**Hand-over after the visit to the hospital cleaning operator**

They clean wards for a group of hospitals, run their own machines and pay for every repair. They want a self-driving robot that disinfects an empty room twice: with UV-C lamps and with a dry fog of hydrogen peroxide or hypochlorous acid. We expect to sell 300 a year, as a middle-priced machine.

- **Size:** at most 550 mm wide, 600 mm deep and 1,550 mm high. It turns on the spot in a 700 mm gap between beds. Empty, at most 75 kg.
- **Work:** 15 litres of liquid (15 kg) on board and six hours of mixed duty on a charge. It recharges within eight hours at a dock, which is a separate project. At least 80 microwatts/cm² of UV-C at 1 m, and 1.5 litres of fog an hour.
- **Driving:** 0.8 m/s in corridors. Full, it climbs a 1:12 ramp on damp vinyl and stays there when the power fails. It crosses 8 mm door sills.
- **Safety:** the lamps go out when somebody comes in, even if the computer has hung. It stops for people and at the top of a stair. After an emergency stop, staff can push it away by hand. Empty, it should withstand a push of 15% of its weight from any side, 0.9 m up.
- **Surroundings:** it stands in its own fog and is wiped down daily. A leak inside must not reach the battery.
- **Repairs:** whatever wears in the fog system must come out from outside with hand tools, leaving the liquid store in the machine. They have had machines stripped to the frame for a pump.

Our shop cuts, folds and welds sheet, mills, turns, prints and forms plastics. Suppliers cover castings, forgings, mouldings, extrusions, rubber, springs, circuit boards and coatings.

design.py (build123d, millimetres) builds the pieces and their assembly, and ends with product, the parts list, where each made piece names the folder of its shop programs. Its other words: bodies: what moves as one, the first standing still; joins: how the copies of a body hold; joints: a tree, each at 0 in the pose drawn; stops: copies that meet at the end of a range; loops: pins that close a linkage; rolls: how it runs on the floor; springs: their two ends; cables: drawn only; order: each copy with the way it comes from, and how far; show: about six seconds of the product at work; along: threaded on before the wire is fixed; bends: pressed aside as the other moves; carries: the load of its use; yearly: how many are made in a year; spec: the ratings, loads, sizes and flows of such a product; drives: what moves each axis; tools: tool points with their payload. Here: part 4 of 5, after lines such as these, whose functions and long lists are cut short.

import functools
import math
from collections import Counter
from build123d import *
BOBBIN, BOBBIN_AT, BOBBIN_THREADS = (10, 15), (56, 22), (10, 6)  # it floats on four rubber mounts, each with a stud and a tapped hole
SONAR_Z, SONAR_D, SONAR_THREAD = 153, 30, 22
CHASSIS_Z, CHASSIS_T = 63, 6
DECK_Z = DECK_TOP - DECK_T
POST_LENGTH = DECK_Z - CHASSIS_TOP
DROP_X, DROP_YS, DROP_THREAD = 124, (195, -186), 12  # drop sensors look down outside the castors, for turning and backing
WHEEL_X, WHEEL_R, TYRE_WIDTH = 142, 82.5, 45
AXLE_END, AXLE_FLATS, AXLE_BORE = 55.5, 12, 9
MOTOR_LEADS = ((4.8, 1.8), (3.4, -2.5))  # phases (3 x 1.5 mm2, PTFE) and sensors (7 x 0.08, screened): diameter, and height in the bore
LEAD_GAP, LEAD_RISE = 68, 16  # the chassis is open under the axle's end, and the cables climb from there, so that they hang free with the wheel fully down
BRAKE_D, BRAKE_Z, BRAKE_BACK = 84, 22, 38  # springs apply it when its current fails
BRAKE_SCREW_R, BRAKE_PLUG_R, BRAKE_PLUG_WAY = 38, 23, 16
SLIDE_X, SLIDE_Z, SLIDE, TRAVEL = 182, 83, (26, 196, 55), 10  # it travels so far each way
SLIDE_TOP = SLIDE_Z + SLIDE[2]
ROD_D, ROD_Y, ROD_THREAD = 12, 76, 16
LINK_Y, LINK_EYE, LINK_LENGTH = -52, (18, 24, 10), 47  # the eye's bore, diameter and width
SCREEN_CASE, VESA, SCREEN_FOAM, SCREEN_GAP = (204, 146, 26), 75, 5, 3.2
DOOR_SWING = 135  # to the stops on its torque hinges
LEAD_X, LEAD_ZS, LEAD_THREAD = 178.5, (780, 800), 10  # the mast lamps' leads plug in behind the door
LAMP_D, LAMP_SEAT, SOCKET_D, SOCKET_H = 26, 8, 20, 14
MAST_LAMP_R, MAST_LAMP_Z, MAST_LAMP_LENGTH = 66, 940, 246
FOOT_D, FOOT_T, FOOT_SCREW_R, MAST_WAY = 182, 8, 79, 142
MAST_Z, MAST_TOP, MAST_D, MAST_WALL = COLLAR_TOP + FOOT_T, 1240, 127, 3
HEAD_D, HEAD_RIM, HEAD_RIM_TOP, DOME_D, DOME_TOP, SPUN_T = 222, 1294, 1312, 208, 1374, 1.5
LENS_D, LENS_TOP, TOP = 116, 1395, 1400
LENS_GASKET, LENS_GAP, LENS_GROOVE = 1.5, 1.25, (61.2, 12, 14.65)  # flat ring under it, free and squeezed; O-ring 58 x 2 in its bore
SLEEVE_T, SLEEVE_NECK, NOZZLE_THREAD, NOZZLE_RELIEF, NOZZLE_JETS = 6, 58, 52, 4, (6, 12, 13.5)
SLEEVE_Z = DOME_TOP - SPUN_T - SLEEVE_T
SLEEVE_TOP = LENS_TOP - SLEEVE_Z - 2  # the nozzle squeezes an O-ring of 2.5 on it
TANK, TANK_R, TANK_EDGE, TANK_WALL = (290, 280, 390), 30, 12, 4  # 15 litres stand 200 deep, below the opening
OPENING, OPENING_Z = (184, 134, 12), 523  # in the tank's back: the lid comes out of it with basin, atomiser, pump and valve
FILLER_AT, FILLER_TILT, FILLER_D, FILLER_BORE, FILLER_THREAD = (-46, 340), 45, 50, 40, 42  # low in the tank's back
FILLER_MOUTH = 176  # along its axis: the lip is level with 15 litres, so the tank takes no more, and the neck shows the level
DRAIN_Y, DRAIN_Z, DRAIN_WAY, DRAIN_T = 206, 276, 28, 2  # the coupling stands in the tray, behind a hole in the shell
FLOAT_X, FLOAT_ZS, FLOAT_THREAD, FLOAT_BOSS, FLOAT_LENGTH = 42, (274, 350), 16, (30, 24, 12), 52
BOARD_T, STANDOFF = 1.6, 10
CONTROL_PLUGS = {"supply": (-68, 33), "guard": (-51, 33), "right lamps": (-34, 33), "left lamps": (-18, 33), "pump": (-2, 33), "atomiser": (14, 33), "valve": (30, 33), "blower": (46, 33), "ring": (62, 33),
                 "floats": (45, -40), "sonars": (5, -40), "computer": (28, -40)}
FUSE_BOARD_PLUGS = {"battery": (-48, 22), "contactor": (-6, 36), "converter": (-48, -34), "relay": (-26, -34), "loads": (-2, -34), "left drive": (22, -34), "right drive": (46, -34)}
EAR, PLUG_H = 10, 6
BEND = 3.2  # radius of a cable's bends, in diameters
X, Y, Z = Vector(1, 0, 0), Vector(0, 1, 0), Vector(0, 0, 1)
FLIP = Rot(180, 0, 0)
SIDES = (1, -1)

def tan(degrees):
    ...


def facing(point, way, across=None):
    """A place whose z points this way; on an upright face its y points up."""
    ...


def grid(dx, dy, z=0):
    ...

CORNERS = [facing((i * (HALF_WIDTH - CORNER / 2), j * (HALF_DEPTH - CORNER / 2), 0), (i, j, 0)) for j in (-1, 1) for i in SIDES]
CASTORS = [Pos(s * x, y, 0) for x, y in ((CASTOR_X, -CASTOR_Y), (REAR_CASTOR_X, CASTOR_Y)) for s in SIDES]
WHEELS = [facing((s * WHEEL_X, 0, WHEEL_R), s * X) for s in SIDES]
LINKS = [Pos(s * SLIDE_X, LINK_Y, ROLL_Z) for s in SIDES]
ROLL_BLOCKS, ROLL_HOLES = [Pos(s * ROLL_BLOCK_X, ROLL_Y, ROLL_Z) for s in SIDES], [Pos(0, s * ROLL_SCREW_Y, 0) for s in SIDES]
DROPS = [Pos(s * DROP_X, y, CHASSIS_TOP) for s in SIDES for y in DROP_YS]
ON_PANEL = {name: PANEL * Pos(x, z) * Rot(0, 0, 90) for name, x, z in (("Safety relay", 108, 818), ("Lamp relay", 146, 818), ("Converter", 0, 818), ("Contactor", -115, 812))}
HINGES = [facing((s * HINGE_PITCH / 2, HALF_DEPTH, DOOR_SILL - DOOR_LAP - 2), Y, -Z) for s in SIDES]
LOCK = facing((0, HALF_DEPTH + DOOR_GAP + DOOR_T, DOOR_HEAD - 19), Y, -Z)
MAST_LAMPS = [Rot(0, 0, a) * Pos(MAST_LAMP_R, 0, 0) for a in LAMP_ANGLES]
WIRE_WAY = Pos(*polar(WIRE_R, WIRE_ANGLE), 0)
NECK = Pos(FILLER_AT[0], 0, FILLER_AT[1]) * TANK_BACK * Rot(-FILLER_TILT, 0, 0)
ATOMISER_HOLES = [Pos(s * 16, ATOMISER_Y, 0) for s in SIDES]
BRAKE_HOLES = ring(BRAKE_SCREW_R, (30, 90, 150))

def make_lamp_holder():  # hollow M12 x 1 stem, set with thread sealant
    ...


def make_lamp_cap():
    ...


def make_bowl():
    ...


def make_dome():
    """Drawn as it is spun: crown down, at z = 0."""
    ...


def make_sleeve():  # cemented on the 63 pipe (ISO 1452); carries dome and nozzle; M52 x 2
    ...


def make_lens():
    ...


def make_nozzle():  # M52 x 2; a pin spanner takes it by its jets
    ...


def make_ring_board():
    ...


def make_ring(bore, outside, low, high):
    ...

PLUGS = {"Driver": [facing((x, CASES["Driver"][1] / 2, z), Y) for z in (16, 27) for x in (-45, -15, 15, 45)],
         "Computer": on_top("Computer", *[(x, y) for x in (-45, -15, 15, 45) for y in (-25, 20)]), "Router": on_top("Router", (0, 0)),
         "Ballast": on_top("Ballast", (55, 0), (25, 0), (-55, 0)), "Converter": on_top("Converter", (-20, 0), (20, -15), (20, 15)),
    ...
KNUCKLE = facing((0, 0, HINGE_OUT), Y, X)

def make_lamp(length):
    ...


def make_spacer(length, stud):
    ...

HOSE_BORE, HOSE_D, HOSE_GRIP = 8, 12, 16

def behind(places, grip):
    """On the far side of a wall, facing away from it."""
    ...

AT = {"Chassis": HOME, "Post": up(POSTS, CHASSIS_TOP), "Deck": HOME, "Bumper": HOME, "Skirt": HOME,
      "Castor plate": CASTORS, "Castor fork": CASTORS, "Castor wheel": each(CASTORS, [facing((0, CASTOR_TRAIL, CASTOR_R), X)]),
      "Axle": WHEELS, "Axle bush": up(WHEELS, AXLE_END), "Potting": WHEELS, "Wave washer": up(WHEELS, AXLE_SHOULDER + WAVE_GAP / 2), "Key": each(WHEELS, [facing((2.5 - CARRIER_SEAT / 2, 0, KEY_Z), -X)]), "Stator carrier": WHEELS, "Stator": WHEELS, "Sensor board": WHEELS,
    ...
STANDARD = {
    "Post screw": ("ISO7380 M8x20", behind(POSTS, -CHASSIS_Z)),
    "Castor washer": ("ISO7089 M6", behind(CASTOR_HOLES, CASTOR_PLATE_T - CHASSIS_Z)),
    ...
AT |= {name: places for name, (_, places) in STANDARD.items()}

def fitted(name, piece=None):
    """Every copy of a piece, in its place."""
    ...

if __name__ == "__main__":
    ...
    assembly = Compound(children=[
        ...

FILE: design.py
        *fitted("Mast lamp holder", make_lamp_holder()),  # Mast lamp holder
        *fitted("Mast lamp", make_lamp(MAST_LAMP_LENGTH)),  # Mast lamp
        *fitted("Lamp cap", make_lamp_cap()),  # Lamp cap
        *fitted("Head bowl", make_bowl()),  # Head bowl
        *fitted("Head spacer", make_spacer(SLEEVE_Z - MAST_TOP - SPUN_T, stud=12)),  # Head spacer
        *fitted("Outlet sleeve", make_sleeve()),  # Outlet sleeve
        *fitted("Head dome", make_dome()),  # Head dome
        *fitted("Ring board", make_ring_board()),  # Ring board
        *fitted("Lens", make_lens()),  # Lens
        *fitted("Lens gasket", make_ring(LENS_D - 10, LENS_D, -LENS_GASKET / 2, LENS_GASKET / 2)),  # Lens gasket
        *fitted("Nozzle", make_nozzle()),  # Nozzle
        *fitted("Post screw"),  # Post screw
        *fitted("Castor washer"),  # Castor washer
        *fitted("Castor screw"),  # Castor screw
        *fitted("Sensor screw"),  # Sensor screw
        *fitted("Hub screw"),  # Hub screw
        *fitted("Axle screw"),  # Axle screw
        *fitted("Seat screw"),  # Seat screw
        *fitted("Brake screw"),  # Brake screw
        *fitted("Bushing screw"),  # Bushing screw
        *fitted("Rod screw"),  # Rod screw
        *fitted("Link nut"),  # Link nut
        *fitted("Roll bar screw"),  # Roll bar screw
        *fitted("Strap nut"),  # Strap nut
        *fitted("Strap screw"),  # Strap screw
        *fitted("Fuse screw"),  # Fuse screw
        *fitted("Scanner screw"),  # Scanner screw
        *fitted("Bracket screw"),  # Bracket screw
        *fitted("Bumper screw"),  # Bumper screw
        *fitted("Driver screw"),  # Driver screw
        *fitted("Spring post screw"),  # Spring post screw
        *fitted("Edge sensor screw"),  # Edge sensor screw
        *fitted("Deck screw"),  # Deck screw
        *fitted("Skirt screw"),  # Skirt screw
        *fitted("Block nut"),  # Block nut
        *fitted("Block screw"),  # Block screw
        *fitted("Contact washer"),  # Contact washer
        *fitted("Contact nut"),  # Contact nut
        *fitted("Drain screw"),  # Drain screw
        *fitted("Band nut"),  # Band nut
        *fitted("Band screw"),  # Band screw
        *fitted("Lid stud"),  # Lid stud
        *fitted("Lid washer"),  # Lid washer
        *fitted("Lid nut"),  # Lid nut
        *fitted("Gland"),  # Gland
        *fitted("Baffle screw"),  # Baffle screw
        *fitted("Atomiser screw"),  # Atomiser screw
        *fitted("Basin screw"),  # Basin screw
        *fitted("Duct screw"),  # Duct screw
        *fitted("Blower screw"),  # Blower screw
        *fitted("Blower nut"),  # Blower nut
        *fitted("Hatch nut"),  # Hatch nut
        *fitted("Hatch screw"),  # Hatch screw
        *fitted("Filter nut"),  # Filter nut
        *fitted("Filter screw"),  # Filter screw
        *fitted("Filler seal"),  # Filler seal
        *fitted("Neck screw"),  # Neck screw
        *fitted("Roof seal"),  # Roof seal
        *fitted("Riser seal"),  # Riser seal
        *fitted("Foot seal"),  # Foot seal
        *fitted("Lamp seal"),  # Lamp seal
        *fitted("Lens seal"),  # Lens seal
        *fitted("Nozzle seal"),  # Nozzle seal
        *fitted("Frame washer"),  # Frame washer
        *fitted("Frame screw"),  # Frame screw
        *fitted("Frame nut"),  # Frame nut
        *fitted("Unit nut"),  # Unit nut
        *fitted("Unit screw"),  # Unit screw
        *fitted("Relay nut"),  # Relay nut
        *fitted("Relay screw"),  # Relay screw
        *fitted("Standoff"),  # Standoff
        *fitted("Board screw"),  # Board screw
        *fitted("Panel end nut"),  # Panel end nut
        *fitted("Panel screw"),  # Panel screw
        *fitted("Shell nut"),  # Shell nut
        *fitted("Shell screw"),  # Shell screw
        *fitted("Stud"),  # Stud
        *fitted("Stud nut"),  # Stud nut
        *fitted("Badge nut"),  # Badge nut
        *fitted("Bar nut"),  # Bar nut
        *fitted("Bar screw"),  # Bar screw
        *fitted("Holder screw"),  # Holder screw
        *fitted("Leaf nut"),  # Leaf nut
        *fitted("Leaf screw"),  # Leaf screw
        *fitted("Flap nut"),  # Flap nut
        *fitted("Flap screw"),  # Flap screw
        *fitted("Door magnet"),  # Door magnet
        *fitted("Screen screw"),  # Screen screw
        *fitted("Detector screw"),  # Detector screw
        *fitted("Top screw"),  # Top screw
        *fitted("Foot nut"),  # Foot nut
        *fitted("Foot screw"),  # Foot screw
        *fitted("Spine screw"),  # Spine screw
        *fitted("Lamp cap screw"),  # Lamp cap screw
        *fitted("Sleeve screw"),  # Sleeve screw
        *fitted("Ring washer"),  # Ring washer
        *fitted("Ring screw"),  # Ring screw
    ])


# ---------------------------------------------------------------- the product
def copies(*names):
    return [f"{name}-{k + 1}" for name in names for k in range(len(AT[name]))]


def share(k, *names):
    """The copies on side k: 0 right, 1 left."""
    return [copy for name in names for copy in copies(name)[k * len(AT[name]) // 2:(k + 1) * len(AT[name]) // 2]]


def place(copy):
    name, _, number = copy.rpartition("-")
    return AT[name][int(number) - 1]


def on_side(k, *names):
    """The copies that lie on side k."""
    return [copy for copy in copies(*names) if place(copy).position.X * SIDES[k] > 0]


def xyz(vector):
    return [round(v, 4) + 0.0 for v in vector]


def normal(at):
    return Plane(at).z_dir


def joined(kind, some, others):
    """Joins copies to those that they sit in, shared out evenly."""
    return [[copy, others[k * len(others) // len(some)], kind] for k, copy in enumerate(some)]


def put(some, travel=30, way=1):
    """Steps that put copies in from where a vector points, or from where each one's own z points (1) or from the opposite side (-1)."""
    steps = {}
    for copy in copies(some) if isinstance(some, str) else some:
        steps.setdefault(tuple(xyz(way if isinstance(way, Vector) else normal(place(copy)) * way)), []).append(copy)
    return [{"put": names, "from": list(side), "travel": travel} for side, names in steps.items()]


def first(copy):
    return [{"put": [copy]}]


def group(name, way, travel, *steps):
    """Built aside, then put in as one."""
    return [{"group": name, "steps": [step for some in steps for step in some]}, {"put": ["@" + name], "from": xyz(way), "travel": travel}]


def made(folder, material, finish, **more):
    return {"folder": folder, "material": material, "finish": finish, **more}


def bought(name, finish, grams, **more):
    return {"bought": name, "finish": finish, "grams": grams, **more}


def male(d, pitch, start, end, at=Location()):
    return {"male": True, "d": d, "pitch": pitch, "from": xyz((at * Pos(0, 0, start)).position), "to": xyz((at * Pos(0, 0, end)).position)}


def female(*sizes):
    return male(*sizes) | {"male": False}


STEEL, PLATE_STEEL, ALUMINIUM, STAINLESS = "steel DC01", "mild steel S235", "aluminium 6061-T6", "stainless steel 316"
WHITE, BLACK, GREY = "#f6f6f6 paint", "#2b2b2d paint", "#8a8d92 paint"
BLACK_PLASTIC, NATURAL, VIOLET = "#222224 plastic", "#eeeee6 plastic", "#9b3cff plastic"
CASTOR = "swivel castor 50 mm, polyurethane tread, 40 kg, plate 60 x 60"
MOTOR = "frameless brushless outrunner motor kit 120 x 20, 24 V 150 W, 5 N m rated, 12 peak"
SCREEN_NAME, HINGE_NAME, LOCK_NAME = "touch screen computer 9 inch 12 V 8 W, VESA 75", "torque hinge 52 x 40, 0.7 N m, with a stop at 135 degrees", "quarter-turn cam lock 19 mm with detent and bevelled cam"
BRAKE_NAME, LINK_NAME = "spring-applied brake 84 x 16, 5 N m, 24 V 12 W, for a square hub of 36", "eye end M8 x 47 with bonded rubber bush, bore 6"
ENCODER = "magnetic ring encoder 1024 lines with three Hall sensors, 5 V"

PIECES = {
    "Chassis": made("chassis", PLATE_STEEL, BLACK, threads=[female(DROP_THREAD, 1, 0, -CHASSIS_T, at) for at in DROPS]), "Post": made("post", ALUMINIUM, "aluminium"), "Deck": made("deck", ALUMINIUM, BLACK),
    "Bumper": made("bumper", "ABS", "#2b2b2d plastic"), "Skirt": made("skirt", STEEL, BLACK), "Battery strap": made("strap", STEEL, "zinc steel"), "Scanner bracket": made("scanner_bracket", STEEL, "zinc steel"),
    "Charge block": made("charge_block", "acetal (POM)", BLACK_PLASTIC), "Charge contact": made("contact", "copper", "nickel", threads=[male(6, 1, -3, -18)]),
    "Axle": made("axle", "alloy steel 42CrMo4", "blackened steel"), "Stator carrier": made("carrier", ALUMINIUM, "aluminium"), "Hub": made("hub", ALUMINIUM, "aluminium"), "Hub cover": made("hub_cover", ALUMINIUM, "aluminium"),
    "Slide": made("slide", ALUMINIUM, "aluminium"), "Axle cap": made("axle_cap", "structural steel S355", "zinc steel"),
    "Roll bar": made("roll_bar", "spring steel", "zinc steel"), "Roll bar block": made("roll_block", "acetal (POM)", BLACK_PLASTIC), "Roll bar cap": made("roll_cap", "acetal (POM)", BLACK_PLASTIC),
    "Spring": made("spring", "spring steel", "zinc steel"), "Spring seat": made("spring_seat", "acetal (POM)", BLACK_PLASTIC), "Spring post": made("spring_post", ALUMINIUM, "aluminium"),
    "Shell": made("shell", STEEL, WHITE), "Door": made("door", STEEL, WHITE), "Hatch": made("hatch", STEEL, WHITE), "Collar": made("collar", "ABS", "#232325 plastic"), "Side frame": made("frame", STEEL, GREY), "Electrical panel": made("panel", STEEL, "zinc steel"),
    "Top plate": made("top_plate", "aluminium 5052-H32", "aluminium"), "Window gasket": made("window_gasket", "foam", "black rubber"), "Screen gasket": made("screen_gasket", "foam", "black rubber"), "Slot window": made("slot_window", "acrylic", "#101012 plastic"),
    "Badge": made("badge", ALUMINIUM, "chrome", threads=[male(8, 1.25, -1, -12)]),
    "Reflector": made("reflector", "aluminium 5052-H32", "polished aluminium"), "End bar": made("bar", ALUMINIUM, "#18181a paint"), "Side lamp holder": made("bullet", ALUMINIUM, "chrome"),
    "Mast lamp holder": made("lamp_holder", ALUMINIUM, "chrome", threads=[male(12, 1, -2, -FOOT_T)]), "Lamp cap": made("lamp_cap", ALUMINIUM, "chrome"),
    "Mast foot": made("mast_foot", ALUMINIUM, WHITE, threads=[female(12, 1, 0, FOOT_T, at) for at in MAST_LAMPS]), "Spine": made("spine", "aluminium 6063-T6", "polished aluminium"), "Mast tube": made("mast_tube", "aluminium 6063-T6", WHITE),
    "Head bowl": made("bowl", "aluminium 1050-H14", WHITE), "Head dome": made("dome", "aluminium 1050-H14", WHITE), "Lens": made("lens", "acrylic", "#10d8f4 plastic"),
    "Outlet sleeve": made("sleeve", "PVC", "#7c8086 plastic", threads=[female(NOZZLE_THREAD, 2, SLEEVE_TOP, -4)]), "Nozzle": made("nozzle", "PVC", "#f6f6f6 plastic", threads=[male(NOZZLE_THREAD, 2, -NOZZLE_RELIEF, -20)]),
    "Control board": made("control_board", "FR4", "green"), "Fuse board": made("fuse_board", "FR4", "green"), "Ring board": made("ring_board", "FR4", "white"),
    "Drip tray": made("tray", "HDPE", "#7c8086 plastic"), "Tray pipe": made("tray_pipe", "HDPE", "#7c8086 plastic"), "Tank": made("tank", "HDPE", NATURAL), "Tank rim": made("tank_rim", "HDPE", NATURAL),
    "Tank band": made("band", PLATE_STEEL, "zinc steel"), "Float boss": made("float_boss", "HDPE", NATURAL, threads=[female(FLOAT_THREAD, 1.5, FLOAT_BOSS[2], -TANK_WALL)]),
    "Lid": made("lid", "HDPE", NATURAL), "Lid gasket": made("gasket", "foam", "black rubber"), "Basin bracket": made("basin_bracket", STAINLESS, "stainless steel"),
    "Basin": made("basin", "HDPE", NATURAL), "Overflow pipe": made("overflow", "HDPE", NATURAL), "Barb": made("barb", "HDPE", NATURAL), "Riser socket": made("riser_socket", "HDPE", NATURAL),
    "Riser": made("riser", "PVC", "#7c8086 plastic"), "Baffle": made("baffle", STAINLESS, "stainless steel"), "Air duct": made("duct", "PETG", "#55585c plastic"),
    "Drain bracket": made("drain_bracket", STAINLESS, "stainless steel"), "Neck seal": made("neck_seal", "rubber EPDM", "black rubber"),
    "Filler socket": made("filler_socket", "HDPE", NATURAL), "Filler neck": made("filler_neck", "HDPE", NATURAL, threads=[female(FILLER_THREAD, 2, FILLER_MOUTH, FILLER_MOUTH - 20)]),
    "Filler cap": made("filler_cap", "HDPE", "#2060c0 plastic", threads=[male(FILLER_THREAD, 2, -4, -15)]),

    "Castor plate": bought(CASTOR, "zinc steel", 110), "Castor fork": bought(CASTOR, "zinc steel", 75), "Castor wheel": bought(CASTOR, "#1c1c1e plastic", 40, material="TPU"),
    "Stator": bought(MOTOR, "copper", 950), "Magnet ring": bought(MOTOR, "steel", 380), "Tyre": bought("solid tyre 165 x 45, bore 140", "black rubber", 290, material="rubber"),
    "Sensor board": bought(ENCODER + ": read board", "green plastic", 9), "Encoder ring": bought(ENCODER + ": pole ring", "#4a3c34 plastic", 4),
    "Bearing inner ring": {"bought": "BEARING 6003"}, "Bearing outer ring": {"bought": "BEARING 6003"}, "Lip seal": bought("shaft seal 17 x 30 x 5 NBR", "black rubber", 4, material="rubber NBR"),
    "Wave washer": bought("wave spring washer 17 x 22 x 0.25, 1.5 high when free, 60 N", "steel", 0.3, material="spring steel", flexible=True),
    "Key": bought("parallel key DIN 6885 A 4 x 4 x 10", "steel", 1), "Linear bushing": bought("flanged linear ball bushing LMH12LUU, 12 x 21 x 57", "steel", 100),
    "Guide rod": bought(f"linear shaft {ROD_D} h6 x {POST_LENGTH}, hardened, ground and chromed, both ends tapped M6", "chrome", 140,
                        threads=[female(6, 1, 0, ROD_THREAD), female(6, 1, POST_LENGTH, POST_LENGTH - ROD_THREAD)]),

    "Brake": bought(BRAKE_NAME, "blackened steel", 420, threads=[female(4, 0.7, BRAKE_BACK, BRAKE_BACK - 7, at) for at in BRAKE_HOLES]), "Brake disc": bought(BRAKE_NAME, "#4a3c34 plastic", 30),
    "Link eye": bought(LINK_NAME, "zinc steel", 28, threads=[male(8, 1.25, 20, LINK_LENGTH)]), "Link bush": bought(LINK_NAME, "black rubber", 2, material="rubber"),
    "Bump buffer": bought("rubber buffer 16 x 6 with M5 stud", "black rubber", 4, material="rubber", threads=[male(5, 0.8, 0, -5)]), "Rebound ring": bought("rubber washer 11.5 x 28 x 4", "black rubber", 2.5, material="rubber"),
    "Bumper mount": bought("rubber-metal mount 10 x 15, M4 stud and M4 hole, 25 N/mm along and 4 N/mm across", "black rubber", 4, material="rubber",
                           threads=[male(4, 0.7, 0, -BOBBIN_THREADS[0]), female(4, 0.7, BOBBIN[1], BOBBIN[1] - BOBBIN_THREADS[1])]),
    "Battery": bought("LiFePO4 battery pack 25.6 V 50 Ah with protection board (BMS), thermistor, key input and a charge port that is dead without a charger", "#24508c plastic", 11000),
    "Main fuse": bought("bolt-down fuse 40 A 32 V in covered holder", BLACK_PLASTIC, 50), "Driver": bought("brushless servo driver 24 V 15 A, 30 A peak, CAN, with two-channel safe torque off, forward-stop input and brake output", "#303236 paint", 330),
    "Scanner": bought("laser scanner 12 V 3 W, 25 m, 10 Hz", BLACK_PLASTIC, 170),
    "Sonar": bought("ultrasonic range sensor 12 V, RS485, M22", "#38383a plastic", 20, threads=[male(SONAR_THREAD, 1.5, 0, -18)]), "Sonar nut": bought("sensor nut M22 x 1.5", BLACK_PLASTIC, 2, threads=[female(SONAR_THREAD, 1.5, 0, 5)]),
    "Drop sensor": bought("infrared drop sensor 12 V 0.3 W, RS485, M12", BLACK_PLASTIC, 12, threads=[male(DROP_THREAD, 1, 0, -9)]),
    "Edge sensor": bought("laser time-of-flight floor sensor 24 V 1 W, 2 m, 10 ms, beam 17 degrees down; its output opens when the floor is missing", BLACK_PLASTIC, 15),
    "Bump strip": bought("self-adhesive miniature safety edge 8 x 10, 24 V 10 mA, closes at 10 N after 1.5 mm and gives 6, with end resistor", "black rubber", 35, material="rubber"),
    **{name: bought("flat ring EPDM 22 x 29 x 1.5", "black rubber", 1, material="rubber EPDM") for name in ("Sonar ring", "Switch ring")},
    "Charge socket": bought("charging socket 29 V 10 A, keyed, M16", "nickel", 15, threads=[male(16, 1, 0, -14)]), "Panel nut": bought("panel nut M16 x 1", "nickel", 4, threads=[female(16, 1, 0, 4)]),
    "Deck grommet": bought("rubber grommet 44 x 8", "black rubber", 9, material="rubber"), "Grommet": bought("rubber grommet 44 x 1.5", "black rubber", 5, material="rubber"),
    "Atomiser": bought("submersible ultrasonic atomiser, six discs 1.7 MHz, 24 V 120 W, with driver and dry-run cut-out", "stainless steel", 650, threads=[female(4, 0.7, 0, 9, Pos(at.position.X, 0)) for at in ATOMISER_HOLES]),
    "Valve": bought("solenoid valve PVDF 24 V 5 W, normally open, potted, M10", NATURAL, 60, threads=[male(10, 1, 0, 7)]), "Valve nut": bought("PVDF nut M10 x 1", NATURAL, 1, threads=[female(10, 1, 0, 3)]),
    "Pump": bought("self-priming diaphragm pump PVDF 24 V 5 W, 0.6 l/min, potted, outlet M10", NATURAL, 110, threads=[male(10, 1, 0, 7)]),
    "Float": bought("side-entry float switch PVDF, 24 V 0.5 A, M16, fitted from outside, with face seal", NATURAL, 14, threads=[male(FLOAT_THREAD, 1.5, 0, -12)]), "Blower": bought("blower fan 97 x 33, 24 V 15 W", BLACK_PLASTIC, 190),
    "Air filter": bought("filter guard 80 mm", BLACK_PLASTIC, 18), "Filter mat": bought("washable open-cell filter mat 76 x 4", "#303236 plastic", 1, material="foam"),
    "Intake seal": bought("self-adhesive closed-cell EPDM foam ring 64 x 82 x 10", "black rubber", 3, material="foam"),
    "Head spacer": bought("hexagon spacer M5 x 125 with stud, aluminium", "aluminium", 19, threads=[male(5, 0.8, 0, -12), female(5, 0.8, 125, 113)]),
    "Cap gasket": bought("flat gasket EPDM 42 x 54 x 2", "black rubber", 2, material="rubber EPDM"), "Drain coupling": bought("self-sealing hose coupling PP, 8 mm barb, M16", NATURAL, 9, threads=[male(16, 1, 0, -14)]),
    **{name: bought("silicone hose 8 x 12", NATURAL, grams, material="silicone", tube=HOSE_D) for name, grams in (("Feed hose", 19), ("Drain hose", 4))},
    "Dip elbow": bought("moulded silicone hose elbow 8 x 12", NATURAL, 4, material="silicone", tube=HOSE_D),
    "Hose clamp": bought("spring band hose clamp 12, stainless 316", "stainless steel", 1, material=STAINLESS),
    **{name: bought("self-adhesive EPDM foam tape 25 x 3", "black rubber", 2, material="foam") for name in ("Strap pad", "Band pad")},
    "Collar seal": bought("self-adhesive closed-cell EPDM foam tape 8 x 3", "black rubber", 6, material="foam"), "Lens gasket": bought("flat ring silicone 106 x 116 x 1.5", NATURAL, 3, material="silicone"),
    "Door seal": bought("self-adhesive closed-cell EPDM foam tape 6 x 3", "black rubber", 3, material="foam"),
    "Drain plug": bought("rubber plug EPDM for a hole of 28 in sheet of 1.2", "black rubber", 3, material="rubber EPDM"),
    "Speaker film": bought("polyester film 48 x 0.2 with adhesive rim, for loudspeakers", BLACK_PLASTIC, 0.5),
    **{name: bought("bonded sealing washer M5, stainless 316 with EPDM", "stainless steel", 0.6, material=STAINLESS) for name in ("Foot washer", "Spine washer")},
    "Lead bush": bought("split cable bush for a hole of 8, bore 4", "black rubber", 0.4, material="silicone"), "Lamp pad": bought("self-adhesive silicone foam ring 20 x 26 x 3", NATURAL, 0.3, material="foam"),
    "Sealing washer": bought("bonded sealing washer M4, stainless 316 with EPDM", "stainless steel", 0.5, material=STAINLESS), "Trunking": bought("self-adhesive PVC trunking 40 x 16 with snap-on cover", NATURAL, 42, material="PVC"),
    **{name: bought("silicone potting compound", "black rubber", 0.4, material="silicone") for name in ("Potting", "Axle bush")},
    "Head grommet": bought("rubber grommet 10 x 1.5", "black rubber", 0.5, material="silicone"), "Foot grommet": bought("cable grommet 10 x 8, bore 4", "black rubber", 1, material="silicone"),
    "Lead socket": bought("keyed four-pole panel coupler 600 V 2 A, M10, for plugs of 6.5", BLACK_PLASTIC, 4, threads=[male(LEAD_THREAD, 1, 0, -12)]), "Lead nut": bought("panel nut M10 x 1", "nickel", 2, threads=[female(LEAD_THREAD, 1, 0, 3)]),
    "Ballast": bought("electronic lamp ballast 24 V DC 18 W, isolated output that shuts down at a fault", "#e4e4e0 paint", 130), "Computer": bought("fanless industrial computer 12 V 25 W with CAN and IMU", "#303236 paint", 850),
    "Router": bought("wireless router, powered over Ethernet, 12 V 4 W", "#44608c paint", 220), "Converter": bought("DC converter 24 V to 12 V 100 W", "aluminium", 240),
    "Safety relay": bought("two-channel safety relay 24 V 3 W with four inputs, reset, feedback loop, a stop output and a delayed output", "#e8c020 plastic", 190), "Contactor": bought("DC contactor 24 V 50 A with mirror contact", BLACK_PLASTIC, 190),
    "Lamp relay": bought("two-channel safety relay 24 V 2 W with two force-guided 6 A contacts in series", "#e8c020 plastic", 170),
    "Camera": bought("depth camera, USB 5 V 2 W", BLACK_PLASTIC, 70), "Speaker": bought("loudspeaker 54 mm, 4 ohm 5 W", "#303236 paint", 80), "Door switch": bought("magnetic door switch 24 V 0.5 A", NATURAL, 8),
    "Detector": bought("60 GHz presence radar 24 V 1 W, 6 m, 120 degrees, senses breathing; self-testing, two fail-safe outputs in series", NATURAL, 10),
    "Side lamp": bought("UV-C lamp 254 nm 18 W, ozone-free, base G10q, quartz sleeve 26 x 262", VIOLET, 75, material="glass"),
    "Mast lamp": bought("UV-C lamp 254 nm 18 W, ozone-free, base G10q, quartz sleeve 26 x 246", VIOLET, 70, material="glass"),
    "Lamp socket": bought("ceramic lamp socket G10q 20 x 14, 600 V 2 A, with lead and a keyed plug of 6.5", NATURAL, 9),
    "Hinge leaf": bought(HINGE_NAME, "stainless steel", 28), "Hinge flap": bought(HINGE_NAME, "stainless steel", 28),
    "Lock barrel": bought(LOCK_NAME, "chrome", 20, threads=[male(19, 1, 0, -12)]), "Lock core": bought(LOCK_NAME, "chrome", 14), "Lock cam": bought(LOCK_NAME, "zinc steel", 9), "Lock nut": bought("lock nut M19 x 1", "zinc steel", 4, threads=[female(19, 1, 0, 4)]),
    "Screen case": bought(SCREEN_NAME, BLACK_PLASTIC, 720, threads=[female(4, 0.7, 0, 9, at) for at in grid(VESA / 2, VESA / 2, -SCREEN_CASE[2])]), "Screen glass": bought(SCREEN_NAME, "#28a4e4 plastic", 110),
    "Stop button": bought("latching emergency stop button 22 mm", "#d02018 plastic", 30, threads=[male(22, 1.5, 0, -14)]), "Key switch": bought("key switch 22 mm: push, off, on, reset; push and reset spring back", "chrome", 35, threads=[male(22, 1.5, 0, -14)]),
    "Contact block": bought("switch contact block, two poles, 24 V 6 A", "#55585c plastic", 30, threads=[female(22, 1.5, 0, -10)]),
    **{name: {"bought": designation} for name, (designation, _) in STANDARD.items()},
}
for names, extra in ((("Stud",), {"finish": WHITE}), (("Bar screw", "Bumper screw", "Edge sensor screw", "Roll bar screw", "Block screw", "Shell screw"), {"finish": "blackened steel"}), (("Riser seal", "Foot seal", "Roof seal", "Filler seal", "Nozzle seal"), {"material": "rubber EPDM"}),
                     (("Lamp seal", "Lens seal"), {"material": "silicone", "finish": NATURAL}),
                     (("Baffle screw", "Atomiser screw", "Basin screw", "Duct screw", "Drain screw", "Lid stud", "Lid washer", "Lid nut", "Hatch screw", "Filter screw", "Neck screw", "Foot screw", "Sleeve screw"), {"material": STAINLESS, "finish": "stainless steel"})):
    for name in names:
        PIECES[name] |= extra

SIDE_NAMES = ("right", "left")
CASTOR_NAMES = [f"{end} {side} castor" for end in ("front", "rear") for side in SIDE_NAMES]
BODIES = {"frame": ["Chassis-1"], "door": copies("Door", "Hinge flap", "Flap nut", "Flap screw", "Door magnet", "Lock barrel", "Lock nut"), "lock": copies("Lock core", "Lock cam")}
JOINTS = [{"name": "lock", "type": "hinge", "on": "door", "moves": "lock", "at": xyz(LOCK.position), "axis": xyz(normal(LOCK)), "range": [0, 90], "holds_by": ["Lock core-1", "Lock barrel-1"]},
          {"name": "door", "type": "hinge", "on": "frame", "moves": "door", "at": xyz((HINGES[0] * KNUCKLE).position), "axis": [-1, 0, 0], "range": [0, DOOR_SWING], "after": {"lock": 90}, "holds_by": ["Hinge flap-1", "Hinge leaf-1"]}][::-1]
STOPS = [{"joint": "door", "at": 0, "between": ["Door-1", "Door seal-1"]}, {"joint": "door", "at": DOOR_SWING, "between": ["Hinge flap-1", "Hinge leaf-1"]},
         *[{"joint": "lock", "at": at, "between": ["Lock cam-1", "Lock barrel-1"]} for at in (0, 90)]]
for k, side in enumerate(SIDE_NAMES):
    slide, wheel = f"{side} slide", f"{side} wheel"
    BODIES[slide] = share(k, "Slide", "Linear bushing", "Bushing screw", "Link eye", "Link bush", "Link nut", "Brake", "Brake screw", "Axle cap", "Axle screw", "Spring seat", "Seat screw",
                          "Axle", "Axle bush", "Potting", "Key", "Stator carrier", "Stator", "Sensor board", "Sensor screw", "Bearing inner ring", "Wave washer")
    BODIES[wheel] = share(k, "Hub", "Magnet ring", "Tyre", "Hub cover", "Hub screw", "Encoder ring", "Lip seal", "Bearing outer ring", "Brake disc")
    JOINTS += [{"name": slide, "type": "slide", "on": "frame", "moves": slide, "at": [SIDES[k] * SLIDE_X, ROD_Y, SLIDE_TOP], "axis": [0, 0, 1], "range": [-TRAVEL, TRAVEL]},
               {"name": wheel, "type": "hinge", "on": slide, "moves": wheel, "at": xyz(WHEELS[k].position), "axis": [1, 0, 0]}]
    STOPS += [{"joint": slide, "at": -TRAVEL, "between": share(k, "Slide", "Rebound ring")[:2]}, {"joint": slide, "at": TRAVEL, "between": share(k, "Spring seat", "Bump buffer")}]
BODIES["roll bar"] = copies("Roll bar")
JOINTS += [{"name": "roll bar", "type": "hinge", "on": "frame", "moves": "roll bar", "at": xyz(ROLL_BLOCKS[0].position), "axis": [1, 0, 0]}]
LOOPS = [{"between": ["roll bar", f"{side} slide"], "type": "slot", "at": xyz(link.position), "axis": [1, 0, 0], "along": [0, 1, 0]} for side, link in zip(SIDE_NAMES, LINKS)]
for k, name in enumerate(CASTOR_NAMES):
    BODIES[name], BODIES[name + " wheel"] = [f"Castor fork-{k + 1}"], [f"Castor wheel-{k + 1}"]
    JOINTS += [{"name": name, "type": "hinge", "on": "frame", "moves": name, "at": xyz(CASTORS[k].position + Z * 55), "axis": [0, 0, 1]},
               {"name": name + " wheel", "type": "hinge", "on": name, "moves": name + " wheel", "at": xyz(AT["Castor wheel"][k].position), "axis": [1, 0, 0]}]

# Rim, filler socket and tray pipe are extrusion welded, the other polyethylene fittings spin welded; pads, tapes, trunking and foam rings are self-adhesive
JOINS = [join for kind, some, others in (
    ("weld", "Tank rim", "Tank"), ("weld", "Riser socket", "Tank"), ("weld", "Float boss", "Tank"), ("weld", "Barb", "Tank"), ("weld", "Filler socket", "Tank"), ("weld", "Overflow pipe", "Basin"), ("weld", "Tray pipe", "Drip tray"),
    ("press", "Key", "Axle"), ("glue", "Axle bush", "Axle"), ("glue", "Potting", "Axle"), ("press", "Stator carrier", "Axle"), ("press", "Lip seal", "Hub cover"),
    ("glue", "Stator", "Stator carrier"), ("glue", "Magnet ring", "Hub"), ("glue", "Tyre", "Hub"), ("glue", "Encoder ring", "Hub cover"),
    ("glue", "Riser", "Outlet sleeve"), ("glue", "Slot window", "Shell"), ("glue", "Speaker film", "Shell"), ("glue", "Door magnet", "Door"), ("glue", "Screen gasket", "Screen case"),
    ("glue", "Band pad", "Tank band"), ("glue", "Bump strip", "Chassis"), ("glue", "Collar seal", "Shell"), ("glue", "Door seal", "Shell"), ("glue", "Window gasket", "Shell"), ("glue", "Intake seal", "Blower"), ("glue", "Neck seal", "Hatch"), ("press", "Filter nut", "Hatch"),
    ("glue", "Strap pad", "Battery strap"), ("glue", "Trunking", "Side frame"), ("press", "Strap nut", "Battery strap"), ("press", "Shell nut", "Shell"),
    ("press", "Block nut", "Skirt"), ("press", "Hatch nut", "Shell"), ("press", "Leaf nut", "Shell"), ("press", "Stud", "Shell"), ("press", "Flap nut", "Door"), ("press", "Frame nut", "Side frame"),
    ("press", "Relay nut", "Electrical panel"), ("press", "Standoff", "Electrical panel"), ("press", "Panel end nut", "Electrical panel"), ("press", "Bar nut", "Shell"),
    ("press", "Foot nut", "Top plate")) for join in joined(kind, copies(some), copies(others))]
JOINS += joined("press", copies("Bearing outer ring"), ["Hub-1", "Hub cover-1", "Hub-2", "Hub cover-2"])
JOINS += joined("glue", copies("Lamp socket"), ["Side lamp holder-1", "Side lamp holder-3", *copies("Mast lamp holder")])
JOINS += joined("press", copies("Lead bush"), ["Side lamp holder-1", "Side lamp holder-3"])
JOINS += joined("glue", copies("Lamp pad"), ["Side lamp holder-2", "Side lamp holder-4", *copies("Lamp cap")])
HOSES = ["Feed hose-1", "Dip elbow-1", "Drain hose-1", "Drain hose-1"]
JOINS += joined("clamp", copies("Hose clamp"), HOSES) + joined("press", ["Pump-1", "Barb-1", "Barb-1", "Drain coupling-1"], HOSES)
FRAME_NUTS = [on_side(k, "Unit nut", "Band nut") for k in range(2)]
JOINS += [join for k, nuts in enumerate(FRAME_NUTS) for join in joined("press", nuts, share(k, "Side frame"))]


def wheel_unit(k):
    """A hub motor is built on its axle, takes its brake, is clamped to its slide and lowered over the rods. Its bearings are pressed in by their outer rings, and slide on the axle."""
    out, side = X * SIDES[k], SIDE_NAMES[k]
    rings = [[f"Bearing inner ring-{2 * k + n}", f"Bearing outer ring-{2 * k + n}"] for n in (1, 2)]
    return group(side + " drive", Z, 200,
                 first(f"Axle-{k + 1}"), put(share(k, "Key")), put(share(k, "Stator carrier"), 50, -out), put(share(k, "Stator"), 80), put(share(k, "Sensor board"), 70), put(share(k, "Sensor screw")),
                 [{"put": [copy], "in_place": "poured"} for copy in share(k, "Potting", "Axle bush")], put(share(k, "Wave washer"), 60),
                 group(side + " rotor", -out, 60, first(f"Hub-{k + 1}"), put(rings[0], 50, out), put(share(k, "Magnet ring"), 50), put(share(k, "Tyre"), 60)),
                 group(side + " cover", out, 60, first(f"Hub cover-{k + 1}"), put(rings[1], 30, -out), put(share(k, "Lip seal")), put(share(k, "Encoder ring"), 30, -1)), put(share(k, "Hub screw")),
                 put(share(k, "Brake", "Brake disc"), 40),
                 [{"put": share(k, "Slide"), "path": [[0, 0, 3], xyz(out * 40)]}], put(share(k, "Brake screw")), put(share(k, "Axle cap"), 80, -1), put(share(k, "Axle screw")),
                 put(share(k, "Linear bushing"), 60), put(share(k, "Bushing screw")), put(share(k, "Spring seat")), put(share(k, "Seat screw")),
                 group(side + " link", -Z, 20, [{"put": share(k, "Link eye", "Link bush")}], put(share(k, "Link nut"), 20, Z)))


def side_lamp(k):
    """Lamp, holders and reflector go into the shell's window as one."""
    out, side = X * SIDES[k], SIDE_NAMES[k]
    return group(side + " lamp", out, 50, first(f"Side lamp holder-{2 * k + 1}"), put([f"Lamp socket-{k + 1}"], 40), put([f"Lamp seal-{2 * k + 1}"], 20, -1), put([f"Side lamp-{k + 1}"], 30),
                 group(side + " upper holder", Z, 30, first(f"Side lamp holder-{2 * k + 2}"), put([f"Lamp pad-{k + 1}"], 20, -1), put([f"Lamp seal-{2 * k + 2}"], 20, -1)),
                 put(share(k, "Reflector"), 30, -out), put(share(k, "Holder screw")), put(share(k, "Lead bush")))


# The feed hose hangs on the pump, and is threaded through the tank's opening ahead of the lid
# Each drain hose clamp is slid back with pliers while the coupling's barb goes in
# The lock's cam is fitted while the door hangs open, not shut
ORDER = [step for steps in (
    first("Chassis-1"), put("Bump strip", 100, Z), put("Drop sensor"), put("Guide rod"), put(copies("Rod screw")[:4]), put("Rebound ring", 170),
    wheel_unit(0), wheel_unit(1), put("Post", 60), put("Post screw"),
    group("roll bar", -Y, 25, first("Roll bar-1"), put("Roll bar block")), put("Roll bar cap"), put("Roll bar screw"),
    *[[{"put": [f"Castor plate-{n}", f"Castor fork-{n}", f"Castor wheel-{n}"], "from": [0, 0, -1], "travel": 30}] for n in (1, 2, 3, 4)], put("Castor washer"), put("Castor screw"),
    put("Battery", 200), *[group(f"strap {k + 1}", Z, 200, first(f"Battery strap-{k + 1}"), put(share(k, "Strap nut")), put(share(k, "Strap pad"), 130, -1)) for k in range(2)], put("Strap screw"),
    put("Main fuse", 200), put("Fuse screw"), put("Spring", 150),
    group("deck", Z, 120, first("Deck-1"), put("Deck grommet"), put("Driver"), put("Driver screw"), put("Edge sensor"), put("Edge sensor screw"),
          put("Spring post", 30, -1), put("Spring post screw"), put("Bump buffer")), put("Deck screw"), put(copies("Rod screw")[4:]),
    group("tray", -normal(place("Tray pipe-1")), 200, first("Drip tray-1"), put("Tray pipe")), put("Drain bracket"), put("Sealing washer", 60), put("Drain screw", 60),
    group("tank", Z, 60, first("Tank-1"), put("Tank rim"), put("Riser socket"), put("Filler socket", 30, Y), put("Float boss"), put("Barb"), put("Lid stud"), put("Riser seal"), put("Filler seal", 22), put("Float", 55),
          [{"group": "dip", "steps": first("Dip elbow-1") + put(["Hose clamp-2"])}, {"put": ["@dip"], "path": [[0, -20, 0], [0, 0, OPENING_Z - DRAIN_Z], [0, 120, 0]]}], put("Drain hose"), put(["Hose clamp-3"], 70), put(["Hose clamp-4"])),
    put(["Panel nut-2"], 50, Z), put("Drain coupling", 40),
    *[group(side + " frame", X * SIDES[k], 80, first(f"Side frame-{k + 1}"), put(share(k, "Frame nut"), 15), put(FRAME_NUTS[k]), put(copies("Grommet")[2 * k:2 * k + 2]), put(share(k, "Trunking"), 30, -X * SIDES[k]),
            put(on_side(k, "Computer", "Router", "Lead socket")), put(on_side(k, "Unit screw")[-2:] + on_side(k, "Lead nut")))
      for k, side in enumerate(SIDE_NAMES)], put("Frame washer", 15), put("Frame screw", 15),
    *[[{"group": f"band {k + 1}", "steps": first(f"Tank band-{k + 1}") + put(share(k, "Band pad"), 30, -1)}, {"put": [f"@band {k + 1}"], "path": [[0, s * 8, 0], [0, 0, 6.5], [0, s * 70, 0]]}]
      for k, s in enumerate(SIDES)], put("Band screw"),
    group("panel", Z, 260, first("Electrical panel-1"), put("Panel end nut", 12), put("Relay nut"), put("Standoff", 30, -1), put(copies("Grommet")[4:]), put(copies(*ON_PANEL)), put("Relay screw"),
          put(copies("Control board", "Fuse board")), put("Board screw")), put("Panel screw"),
    group("shell", Z, 680, first("Shell-1"), put("Shell nut"), put("Stud", 30, -1), put(copies("Hatch nut", "Leaf nut", "Bar nut")), put("Collar seal", 140), put(copies("Slot window", "Speaker film")), put(copies("Camera", "Speaker", "Door switch")), put("Stud nut"), put("Badge"), put("Badge nut"),
          put("Door seal", 30, Y), put("Window gasket")),
    [{"put": copies("Shell screw")[2 * k:2 * k + 2], "path": [[0, 0, -20], xyz(normal(wall) * 40)]} for k, wall in enumerate(CORNERS)],
    put("Ballast", 70), put(copies("Unit screw")[:10], 70), side_lamp(0), side_lamp(1), put("End bar"), put("Bar screw"),
    group("nose", -Y, 160, first("Scanner bracket-1"), put("Scanner"), put("Scanner screw"), put("Bumper mount"), put("Bumper", 160), put("Bumper screw"),
          put(copies("Sonar ring")[:3]), put(copies("Sonar")[:3]), put(copies("Sonar nut")[:3], 20)), put("Bracket screw"),
    put("Lid gasket", 100),
    group("lid", Y, 250, first("Lid-1"), [{"put": copies("Gland"), "path": [[0, 10, 0], [0, 0, 50]]}], put("Baffle", 30, -1), put("Baffle screw"), put("Basin bracket", 30, -Y), put("Basin screw"),
          group("basin", -Y, 100, first("Basin-1"), put("Overflow pipe", 80), put(copies("Valve", "Pump"), 30, -1), put("Valve nut", 80), put("Atomiser", 80)), put("Atomiser screw"),
          group("blower", Y, 60, first("Air duct-1"), put("Blower", 60, -Z), put("Blower screw", 60), put("Blower nut", 12), put("Intake seal")), put("Duct screw", 60)),
    [{"put": [copy], "in_place": "threaded"} for copy in ("Feed hose-1", "Hose clamp-1")], put("Lid washer", 100), put("Lid nut", 100), put("Filler neck", 40), put("Neck screw"),
    group("hatch", normal(NECK), 90, first("Hatch-1"), put("Filter nut"), put("Neck seal", 30, -1), put("Filter mat"), put("Air filter"), put("Filter screw")), put("Hatch screw"), put("Drain plug"),
    group("cap", normal(NECK), 30, first("Filler cap-1"), put("Cap gasket", 30, -1)),
    group("door", Y, 60, first("Door-1"), put("Flap nut"), put("Door magnet"), put(copies("Lock barrel", "Lock core")), put("Lock nut"), put(copies("Hinge leaf", "Hinge flap")), put("Flap screw")),
    put("Leaf screw"), put("Lock cam", 15, -1),
    group("top", Z, 220, first("Top plate-1"), put("Foot nut"), put("Detector"), put("Detector screw"), put(copies("Screen case", "Screen glass")), put("Screen screw"), put("Screen gasket")), put("Top screw"),
    group("collar", Z, 220, first("Collar-1"), put("Switch ring"), put(copies("Stop button", "Key switch")), put("Contact block", 80, -1)),
    group("mast", Z, 30, first("Mast foot-1"), put("Foot seal"), put("Roof seal", 30, -1), put("Foot grommet"), put("Mast lamp holder"), put(copies("Lamp socket")[2:], 40), put(copies("Lamp seal")[4:]), put("Mast lamp"), put(copies("Lamp pad")[2:]), put("Lamp cap"), put("Spine", 340), put("Spine washer"), put("Spine screw"), put("Lamp cap screw", 40), put("Mast tube", 350)),
    put("Foot washer"), put("Foot screw"), put("Head bowl"), put("Head grommet"), put("Head spacer", 90), group("riser", Z, 780, first("Outlet sleeve-1"), put("Riser", 40, -1)), put("Sleeve screw"),
    put("Head dome", 110, Z), put("Ring washer"), put("Ring board"), put("Ring screw"), put("Lens gasket"), group("lens", Z, 30, first("Lens-1"), put("Lens seal")), put("Nozzle seal"), put("Nozzle"),
    group("skirt", Y, 340, first("Skirt-1"), put("Block nut"), put("Charge block"), put("Block screw"), put("Charge contact"), put("Contact washer"), put("Contact nut"), put(["Sonar ring-4"]), put(["Sonar-4", "Charge socket-1"]), put(["Sonar nut-4", "Panel nut-1"])),
    put("Skirt screw")) for step in steps]


# ---------------------------------------------------------------- cables
RED_CABLE, BLACK_CABLE, GREY_CABLE, WHITE_CABLE = "#b82018 plastic", "black rubber", "#8a8d92 plastic", "#eeeee6 plastic"


def plug(copy, k=0):
    """The mouth of a unit's plug."""
    return place(copy) * PLUGS[copy.rpartition("-")[0]][k] * Pos(0, 0, PLUG_H)


def on_control(name):
    return place("Control board-1") * Pos(*CONTROL_PLUGS[name], BOARD_T + (12 if CONTROL_PLUGS[name][1] > 0 else 7))


def on_fuses(name, pole=0):
    return place("Fuse board-1") * Pos(*FUSE_BOARD_PLUGS[name], BOARD_T + (16 if FUSE_BOARD_PLUGS[name][1] > 0 else 12)) * Pos(3.6 * pole, 0, 0)


def on_lamp(k):
    return place(f"Lamp socket-{k}") * Pos(0, 0, -SOCKET_H) * FLIP


def cable(d, finish, start, *way, slide=None, carried=5):
    """From plug to plug: the length straight out of the first, the corners, the length straight into the last, and that plug."""
    out, *corners, into, end = way
    row = [start.position, (start * Pos(0, 0, out)).position, *map(Vector, corners), (end * Pos(0, 0, into)).position, end.position]
    marks = [(row[0], normal(start))]
    for before, corner, after in zip(row, row[1:], row[2:]):
        u, v = (corner - before).normalized(), (after - corner).normalized()
        reach = BEND * d * tan(u.get_angle(v) / 2)
        marks += [(corner - u * reach, u), (corner + v * reach, v)]
    marks = [mark for mark, following in zip(marks, marks[1:] + [(row[-1], None)]) if (mark[0] - following[0]).length > 0.5] + [(row[-1], -normal(end))]
    return {"d": d, "finish": finish, "through": [[slide if slide and k < carried else "frame", xyz(point), xyz(heading)] for k, (point, heading) in enumerate(marks)]}


def twin_lead(d, finish, start, out, *way):
    """Two insulated cores side by side."""
    *corners, into, end = way
    shifts = [Vector(s, -s, s) * (0.38 * d) for s in SIDES]
    return [cable(d, finish, Pos(shift) * start, out, *[Vector(corner) + shift for corner in corners], into, Pos(shift) * end) for shift in shifts]


def phase_lead(k, n):
    """From the motor cable's plug, round the carrier and over its rim to the winding. Each mark: radius, angle, height, and the slopes outward and upward."""
    marks = [(23.5, 15, 3.8 - 2.4 * n, 0, 0), (24, 55 + 10 * n, 7, 0, 0.5), (24.5, 95 + 30 * n, 12.2, 0.1, 0), (34, 130 + 30 * n, 12.2, 1.5, 0)]
    places = [WHEELS[k] * Rot(0, 0, angle) * facing((r, 0, z), (outward, 1, upward)) for r, angle, z, outward, upward in marks]
    return {"d": 2, "finish": ("#e8c020 plastic", "#20a040 plastic", "#2060c0 plastic")[n], "through": [[f"{SIDE_NAMES[k]} slide", xyz(at.position), xyz(normal(at))] for at in places]}


def motor_cable(k, n):
    """Phases (0) or sensors (1): through the hollow axle, and in a free loop that follows the slide. Its contacts are threaded through before they are clipped into their plug."""
    (d, height), s = MOTOR_LEADS[n], SIDES[k]
    x, low, back, high = s * LOOP_X, WHEEL_R + height, 74 + 8 * n, DECK_Z - 27 + 11 * n
    way = [(x, 0, low), (x, back, low + LEAD_RISE), (x, back, high), (x, 28, high), (s * 158, 28, high)]
    return cable(d, (BLACK_CABLE, GREY_CABLE)[n], WHEELS[k] * facing((17, height, 1), -X), 17, *way, 64, plug(f"Driver-{k + 1}", 3 * k + 4 * (1 - n)), slide=f"{SIDE_NAMES[k]} slide")


def brake_cable(k):
    """Through the slide's web, and in a free loop beside the motor's cables."""
    x, low, high = SIDES[k] * (LOOP_X - 8), WHEEL_R + BRAKE_PLUG_R, DECK_Z - 27
    return cable(3, BLACK_CABLE, plug(f"Brake-{k + 1}"), 19, (x, 95, low), (x, 95, high), 111.5, plug(f"Driver-{k + 1}", 7 - 3 * k), slide=f"{SIDE_NAMES[k]} slide", carried=3)


def side_lamp_lead(k):
    """Out through the holder's back, and in a loop that lets the lamp be lifted out before it is unplugged."""
    s, end = SIDES[k], plug(f"Ballast-{3 * k + 2}", 2)
    drop = BEND * 3.5
    z = on_lamp(k + 1).position.Z - drop
    way = [(s * 197, 0, z), (s * 197, -70, z), (s * 197, -70, 290), (s * 206.5, 70, 290), (s * 206.5, 70, end.position.Z)]
    return cable(3.5, WHITE_CABLE, on_lamp(k + 1), drop, *way, 12, end)


def on_lead(k, outside=True):
    """The two mouths of a lamp lead's coupler."""
    return place(f"Lead socket-{k}") * (Pos(0, 0, 2) if outside else Pos(0, 0, -6) * FLIP)


CONTACT_ENDS = behind(AT["Charge contact"], 18)
LOOP_X = WHEEL_X + AXLE_END + 15.5
RING_PLUG = place("Ring board-1") * WIRE_WAY * Pos(0, 0, -5.5) * FLIP

GLAND_AT = [at.position for at in AT["Gland"]]

CABLES = [
    # Battery and charging; what passes the tank lies in the trunking, power on the right and signals on the left
    cable(5, RED_CABLE, plug("Battery-1") * Pos(-3, 0, 0), 23, 7, plug("Main fuse-1", 1)),
    cable(5, RED_CABLE, plug("Main fuse-1"), 18, (100, 143, 119), (100, 176, 119), (100, 176, 276), (100, 144, 276), (156, 144, 276), (156, 84, 276), (156, 84, 628), (156, 132, 628), (188, 132, 628), (188, 132, 734), 56, on_fuses("battery", 1)),
    cable(5, BLACK_CABLE, plug("Battery-1") * Pos(3, 0, 0), 22, (88, 188, 205), (88, 188, 268), (88, 148, 268), (156, 148, 268), (156, 76, 268), (156, 76, 636), (156, 126, 636), (188, 126, 636), (188, 126, 734), 48, on_fuses("battery", -1)),
    cable(3, RED_CABLE, CONTACT_ENDS[0], 9, 13, plug("Battery-1", 1) * Pos(2.5, 0, 0)),
    cable(3, BLACK_CABLE, CONTACT_ENDS[1], 9, 13, plug("Battery-1", 1) * Pos(-2.5, 0, 0)),
    cable(4, BLACK_CABLE, plug("Charge socket-1"), 13, 15, plug("Battery-1", 2)),
    cable(3, GREY_CABLE, plug("Contact block-2"), 17, (75, 172, 837), (75, 172, 772), (-156, 172, 772), (-156, 172, 606), (-156, 100, 606), (-156, 100, 288), (-156, 148, 288), (-88, 148, 288), (-88, 180, 288), (-88, 180, 205), 22, plug("Battery-1", 3)),
    # Fused branches
    cable(5, RED_CABLE, on_fuses("contactor", -1), 31, 23, plug("Contactor-1") * Pos(0, 3, 0)),
    cable(5, RED_CABLE, on_fuses("contactor", 1), 31, 23, plug("Contactor-1") * Pos(0, -3, 0)),
    cable(4, BLACK_CABLE, on_fuses("converter"), 29, (108, 104, 678), (108, 104, 798), 15, plug("Converter-1")),
    cable(3, BLACK_CABLE, on_fuses("relay"), 14, (115, 88, 720), (115, 150, 720), (-99, 150, 720), 22, plug("Safety relay-1")),
    cable(6, BLACK_CABLE, on_fuses("loads"), 19, 21, on_control("supply")),
    cable(6, BLACK_CABLE, on_fuses("right drive"), 86, (156, 160, 678), (156, 160, 608), (156, 100, 608), (156, 100, 292), (156, 144, 292), (112, 144, 292), (112, 184, 292), (112, 184, 218), (158, 184, 218), 64, plug("Driver-1", 3)),
    cable(6, BLACK_CABLE, on_fuses("left drive"), 72, (67, 146, 616), (156, 146, 616), (156, 92, 616), (156, 92, 284), (156, 148, 284), (104, 148, 284), (104, 196, 284), (104, 196, 218), (-118, 196, 218), 24, plug("Driver-2")),
    # Stop circuit: button, door, bump strip, edge sensors and reset; the contactor's coil and mirror contact; safe torque off, forward stop and the brakes' supply, looped from driver to driver
    cable(3, GREY_CABLE, plug("Contact block-1"), 28, 12.5, plug("Safety relay-1", 2)),
    cable(3, GREY_CABLE, plug("Door switch-1"), 20, (-117, 189, 816), 22, plug("Safety relay-1", 6)),
    cable(3, GREY_CABLE, plug("Contact block-2", 1), 23, (75, 152, 831), (-40, 152, 831), (-40, 152, 810), 24.5, plug("Safety relay-1", 1)),
    cable(3, GREY_CABLE, plug("Safety relay-1", 3), 12, (-99, 140, 884), (-99, 112, 884), (115, 112, 884), (115, 140, 884), 34.5, plug("Contactor-1", 1)),
    cable(3, GREY_CABLE, plug("Safety relay-1", 4), 12, (-117, 140, 762), (-151.6, 140, 762), (-151.6, 140, 630), (-151.6, 88, 630), (-151.6, 88, 300), (-151.6, 152, 300), (-112, 152, 300), (-112, 182, 300), (-112, 182, 207), (-112, 130, 207), (-128, 80, 197), (-127.5, 25, 197), 20, plug("Driver-2", 1)),
    cable(3, GREY_CABLE, plug("Driver-2", 2), 20, (-114, -5, 172), (-114, -122, 172), (114, -122, 172), (114, 25, 172), 20, plug("Driver-1", 2)),
    *twin_lead(1.6, GREY_CABLE, plug("Bump strip-1"), 64, (-160, -124, 145), (-116, -124, 145), (-106, -100, 140), (-106, 188, 140), (-106, 188, 308), (-106, 158, 308), (-161.5, 158, 308), (-161.5, 92, 308), (-161.5, 92, 614), (-161.5, 154, 614), (-161.5, 154, 756), (-138, 154, 756), (-138, 154, 810), 26.5, plug("Safety relay-1", 5)),
    cable(3, GREY_CABLE, plug("Edge sensor-1", 1), 20, 20, plug("Edge sensor-2", 1)),
    cable(3, GREY_CABLE, plug("Edge sensor-2"), 430, (-58, -100, 670), (-58, 24, 670), (-58, 24, 798), 26, plug("Safety relay-1", 8)),
    # Lamp guard: the detectors' chain, and the relay through which the ballasts are fed
    cable(3, GREY_CABLE, plug("Safety relay-1", 7), 10, 10, plug("Lamp relay-1", 2)),
    cable(3, GREY_CABLE, plug("Lamp relay-1", 1), 22, 20, plug("Detector-4")),
    cable(3, GREY_CABLE, plug("Detector-4", 1), 12, (-200, 120, 836), (-200, -70, 836), 12, plug("Detector-2")),
    cable(3, GREY_CABLE, plug("Detector-2", 1), 10, (-174, -80, 838), (-174, -80, 866), (-120, -80, 866), (120, -80, 866), (174, -80, 866), (174, -80, 838), 10, plug("Detector-1")),
    cable(3, GREY_CABLE, plug("Detector-1", 1), 12, (200, -70, 836), (200, 120, 836), 12, plug("Detector-3")),
    cable(4, BLACK_CABLE, on_control("guard"), 14, (-17, 88, 779), (-17, 160, 779), (-110, 160, 779), 32.5, plug("Lamp relay-1")),
    # Drives
    *[motor_cable(k, n) for k in range(2) for n in range(2)],
    *[phase_lead(k, n) for k in range(2) for n in range(3)],
    *[brake_cable(k) for k in range(2)],
    cable(3, GREY_CABLE, plug("Computer-1"), 12, (-102, -30, 640), (-156, -30, 640), (-156, 10, 640), (-156, 50, 624), (-156, 84, 624), (-156, 84, 276), (-156, 148, 276), (-108, 148, 276), (-108, 176, 276), (-108, 176, 160), (-108, 25, 160), 14, plug("Driver-2", 5)),
    cable(3, GREY_CABLE, plug("Driver-2", 6), 12, (-106, -5, 164), (-106, -116, 164), (106, -116, 164), (106, 25, 164), 12, plug("Driver-1", 6)),
    # Computer and screen
    cable(4, BLACK_CABLE, plug("Converter-1", 1), 15, (-15, 104, 805), (-47, 104, 805), 67, plug("Computer-1", 6)),
    cable(4, BLACK_CABLE, plug("Converter-1", 2), 15, (15, 104, 884), (92, 104, 884), (92, -20, 884), (80, -102, 884), 49, plug("Screen case-1", 3)),
    cable(4, GREY_CABLE, plug("Screen case-1", 1), 7, 9, plug("Computer-1", 7)),
    cable(4, GREY_CABLE, plug("Router-1"), 45, (86, -55, 724), (-35, -55, 724), (-35, 0, 724), (-35, 0, 775), 79, plug("Computer-1", 4)),
    cable(4, GREY_CABLE, plug("Scanner-1"), 15, (0, -120, 159), (-100, -120, 159), (-100, 176, 159), (-100, 176, 268), (-100, 144, 268), (-156, 144, 268), (-156, 76, 268), (-156, 76, 616), (-156, -75, 616), (-156, -75, 646), (-99, -75, 646), 15, plug("Computer-1", 1)),
    cable(4, GREY_CABLE, plug("Camera-1"), 44, (0, -150, 654), (-93, -150, 654), (-93, -75, 654), 21, plug("Computer-1", 3)),
    cable(3, GREY_CABLE, on_control("computer"), 12, (-76, 81, 646), (-76, 44, 646), (-100, 44, 646), (-100, 44, 745), 14, plug("Computer-1", 2)),
    cable(3, BLACK_CABLE, plug("Screen case-1", 2), 38, (201, -132, 748), 18, plug("Speaker-1")),
    cable(3, BLACK_CABLE, plug("Screen case-1"), 38, (-201, -132, 748), 18, plug("Speaker-2")),
    # The chain of sonars and drop sensors; the floats
    cable(2.5, GREY_CABLE, on_control("sonars"), 24, (-73, 93, 690), (-156, 93, 690), (-156, 93, 284), (-156, 148, 284), (-92, 148, 284), (-92, 176, 284), (-92, 176, 200), (-92, 192, 200), (-92, 192, 165), 12, plug("Sonar-4", 1)),
    cable(2.5, GREY_CABLE, plug("Sonar-4"), 10, (4, 192, 132), (110, 192, 132), (110, -111, 132), 58, plug("Sonar-2", 1)),
    cable(2.5, GREY_CABLE, plug("Sonar-2"), 64, (50, -125, 152), 15, plug("Sonar-1", 1)),
    cable(2.5, GREY_CABLE, plug("Sonar-1"), 15, (-50, -125, 152), 64, plug("Sonar-3", 1)),
    cable(2.5, GREY_CABLE, plug("Sonar-3"), 14, (-135, -150, 120), 31, plug("Drop sensor-4")),
    cable(2.5, GREY_CABLE, plug("Drop sensor-4", 1), 12, (-124, -122, 101), (124, -122, 101), 12, plug("Drop sensor-2", 1)),
    cable(2.5, GREY_CABLE, plug("Drop sensor-2"), 35, (104, -170, 124), (104, 120, 124), (116, 160, 124), 35, plug("Drop sensor-1")),
    cable(2.5, GREY_CABLE, plug("Drop sensor-1", 1), 10, 10, plug("Drop sensor-3", 1)),
    cable(3, BLACK_CABLE, plug("Float-1"), 12, (42, 177, 304), (-126, 177, 304), (-126, 177, 672), 50, on_control("floats") * Pos(2, 0, 0)),
    cable(3, BLACK_CABLE, plug("Float-2"), 12, (42, 177, 310), (-122, 177, 310), (-122, 177, 672), 50, on_control("floats") * Pos(-2, 0, 0)),
    # Lamps: the supply is looped from ballast to ballast. Each lamp's own lead has a PTFE sleeve against the UV, and passes its holder with a slim plug; the mast's are coupled behind the door
    cable(3.5, BLACK_CABLE, on_control("right lamps"), 46, (208, 120, 745), (208, 20.5, 745), 13.5, plug("Ballast-3")),
    cable(3.5, BLACK_CABLE, plug("Ballast-3", 1), 12, 12, plug("Ballast-1")),
    cable(3.5, BLACK_CABLE, plug("Ballast-1", 1), 12, 12, plug("Ballast-2")),
    cable(3.5, BLACK_CABLE, on_control("left lamps"), 14, (-50, 88, 708), (-50, 120, 708), (-208, 120, 708), (-208, 20.5, 708), 13.5, plug("Ballast-4")),
    cable(3.5, BLACK_CABLE, plug("Ballast-4", 1), 12, 12, plug("Ballast-5")),

    cable(3.5, WHITE_CABLE, plug("Ballast-3", 2), 12, (206.5, 86, 537), (206.5, 86, 680), (178.5, 86, 740), 23, on_lead(1, False)),
    cable(3.5, WHITE_CABLE, plug("Ballast-1", 2), 12, (206.5, -86, 537), (206.5, -86, 700), (180, -86, 700), (180, 50, 700), (180, 50, 800), 20, on_lead(2, False)),
    cable(3.5, WHITE_CABLE, plug("Ballast-4", 2), 12, (-206.5, 86, 537), (-206.5, 86, 660), (-178.5, 86, 740), 23, on_lead(3, False)),
    *[side_lamp_lead(k) for k in range(2)],
    cable(3.5, WHITE_CABLE, on_lamp(3), 49, (60, -66, 877), (96, 0, 877), (130, 84, 881), (178.5, 84, 881), (178.5, 118, 881), (178.5, 118, 850), (178.5, 135, 826), 18, on_lead(2)),
    cable(3.5, WHITE_CABLE, on_lamp(4), 48, (140, 96, 878), (140, 96, 848), (160, 143, 828), (178.5, 143, 812), 26, on_lead(1)),
    cable(3.5, WHITE_CABLE, on_lamp(5), 45, (-100, 80, 881), (-178.5, 80, 881), (-178.5, 118, 881), (-178.5, 118, 850), (-178.5, 135, 826), 18, on_lead(3)),
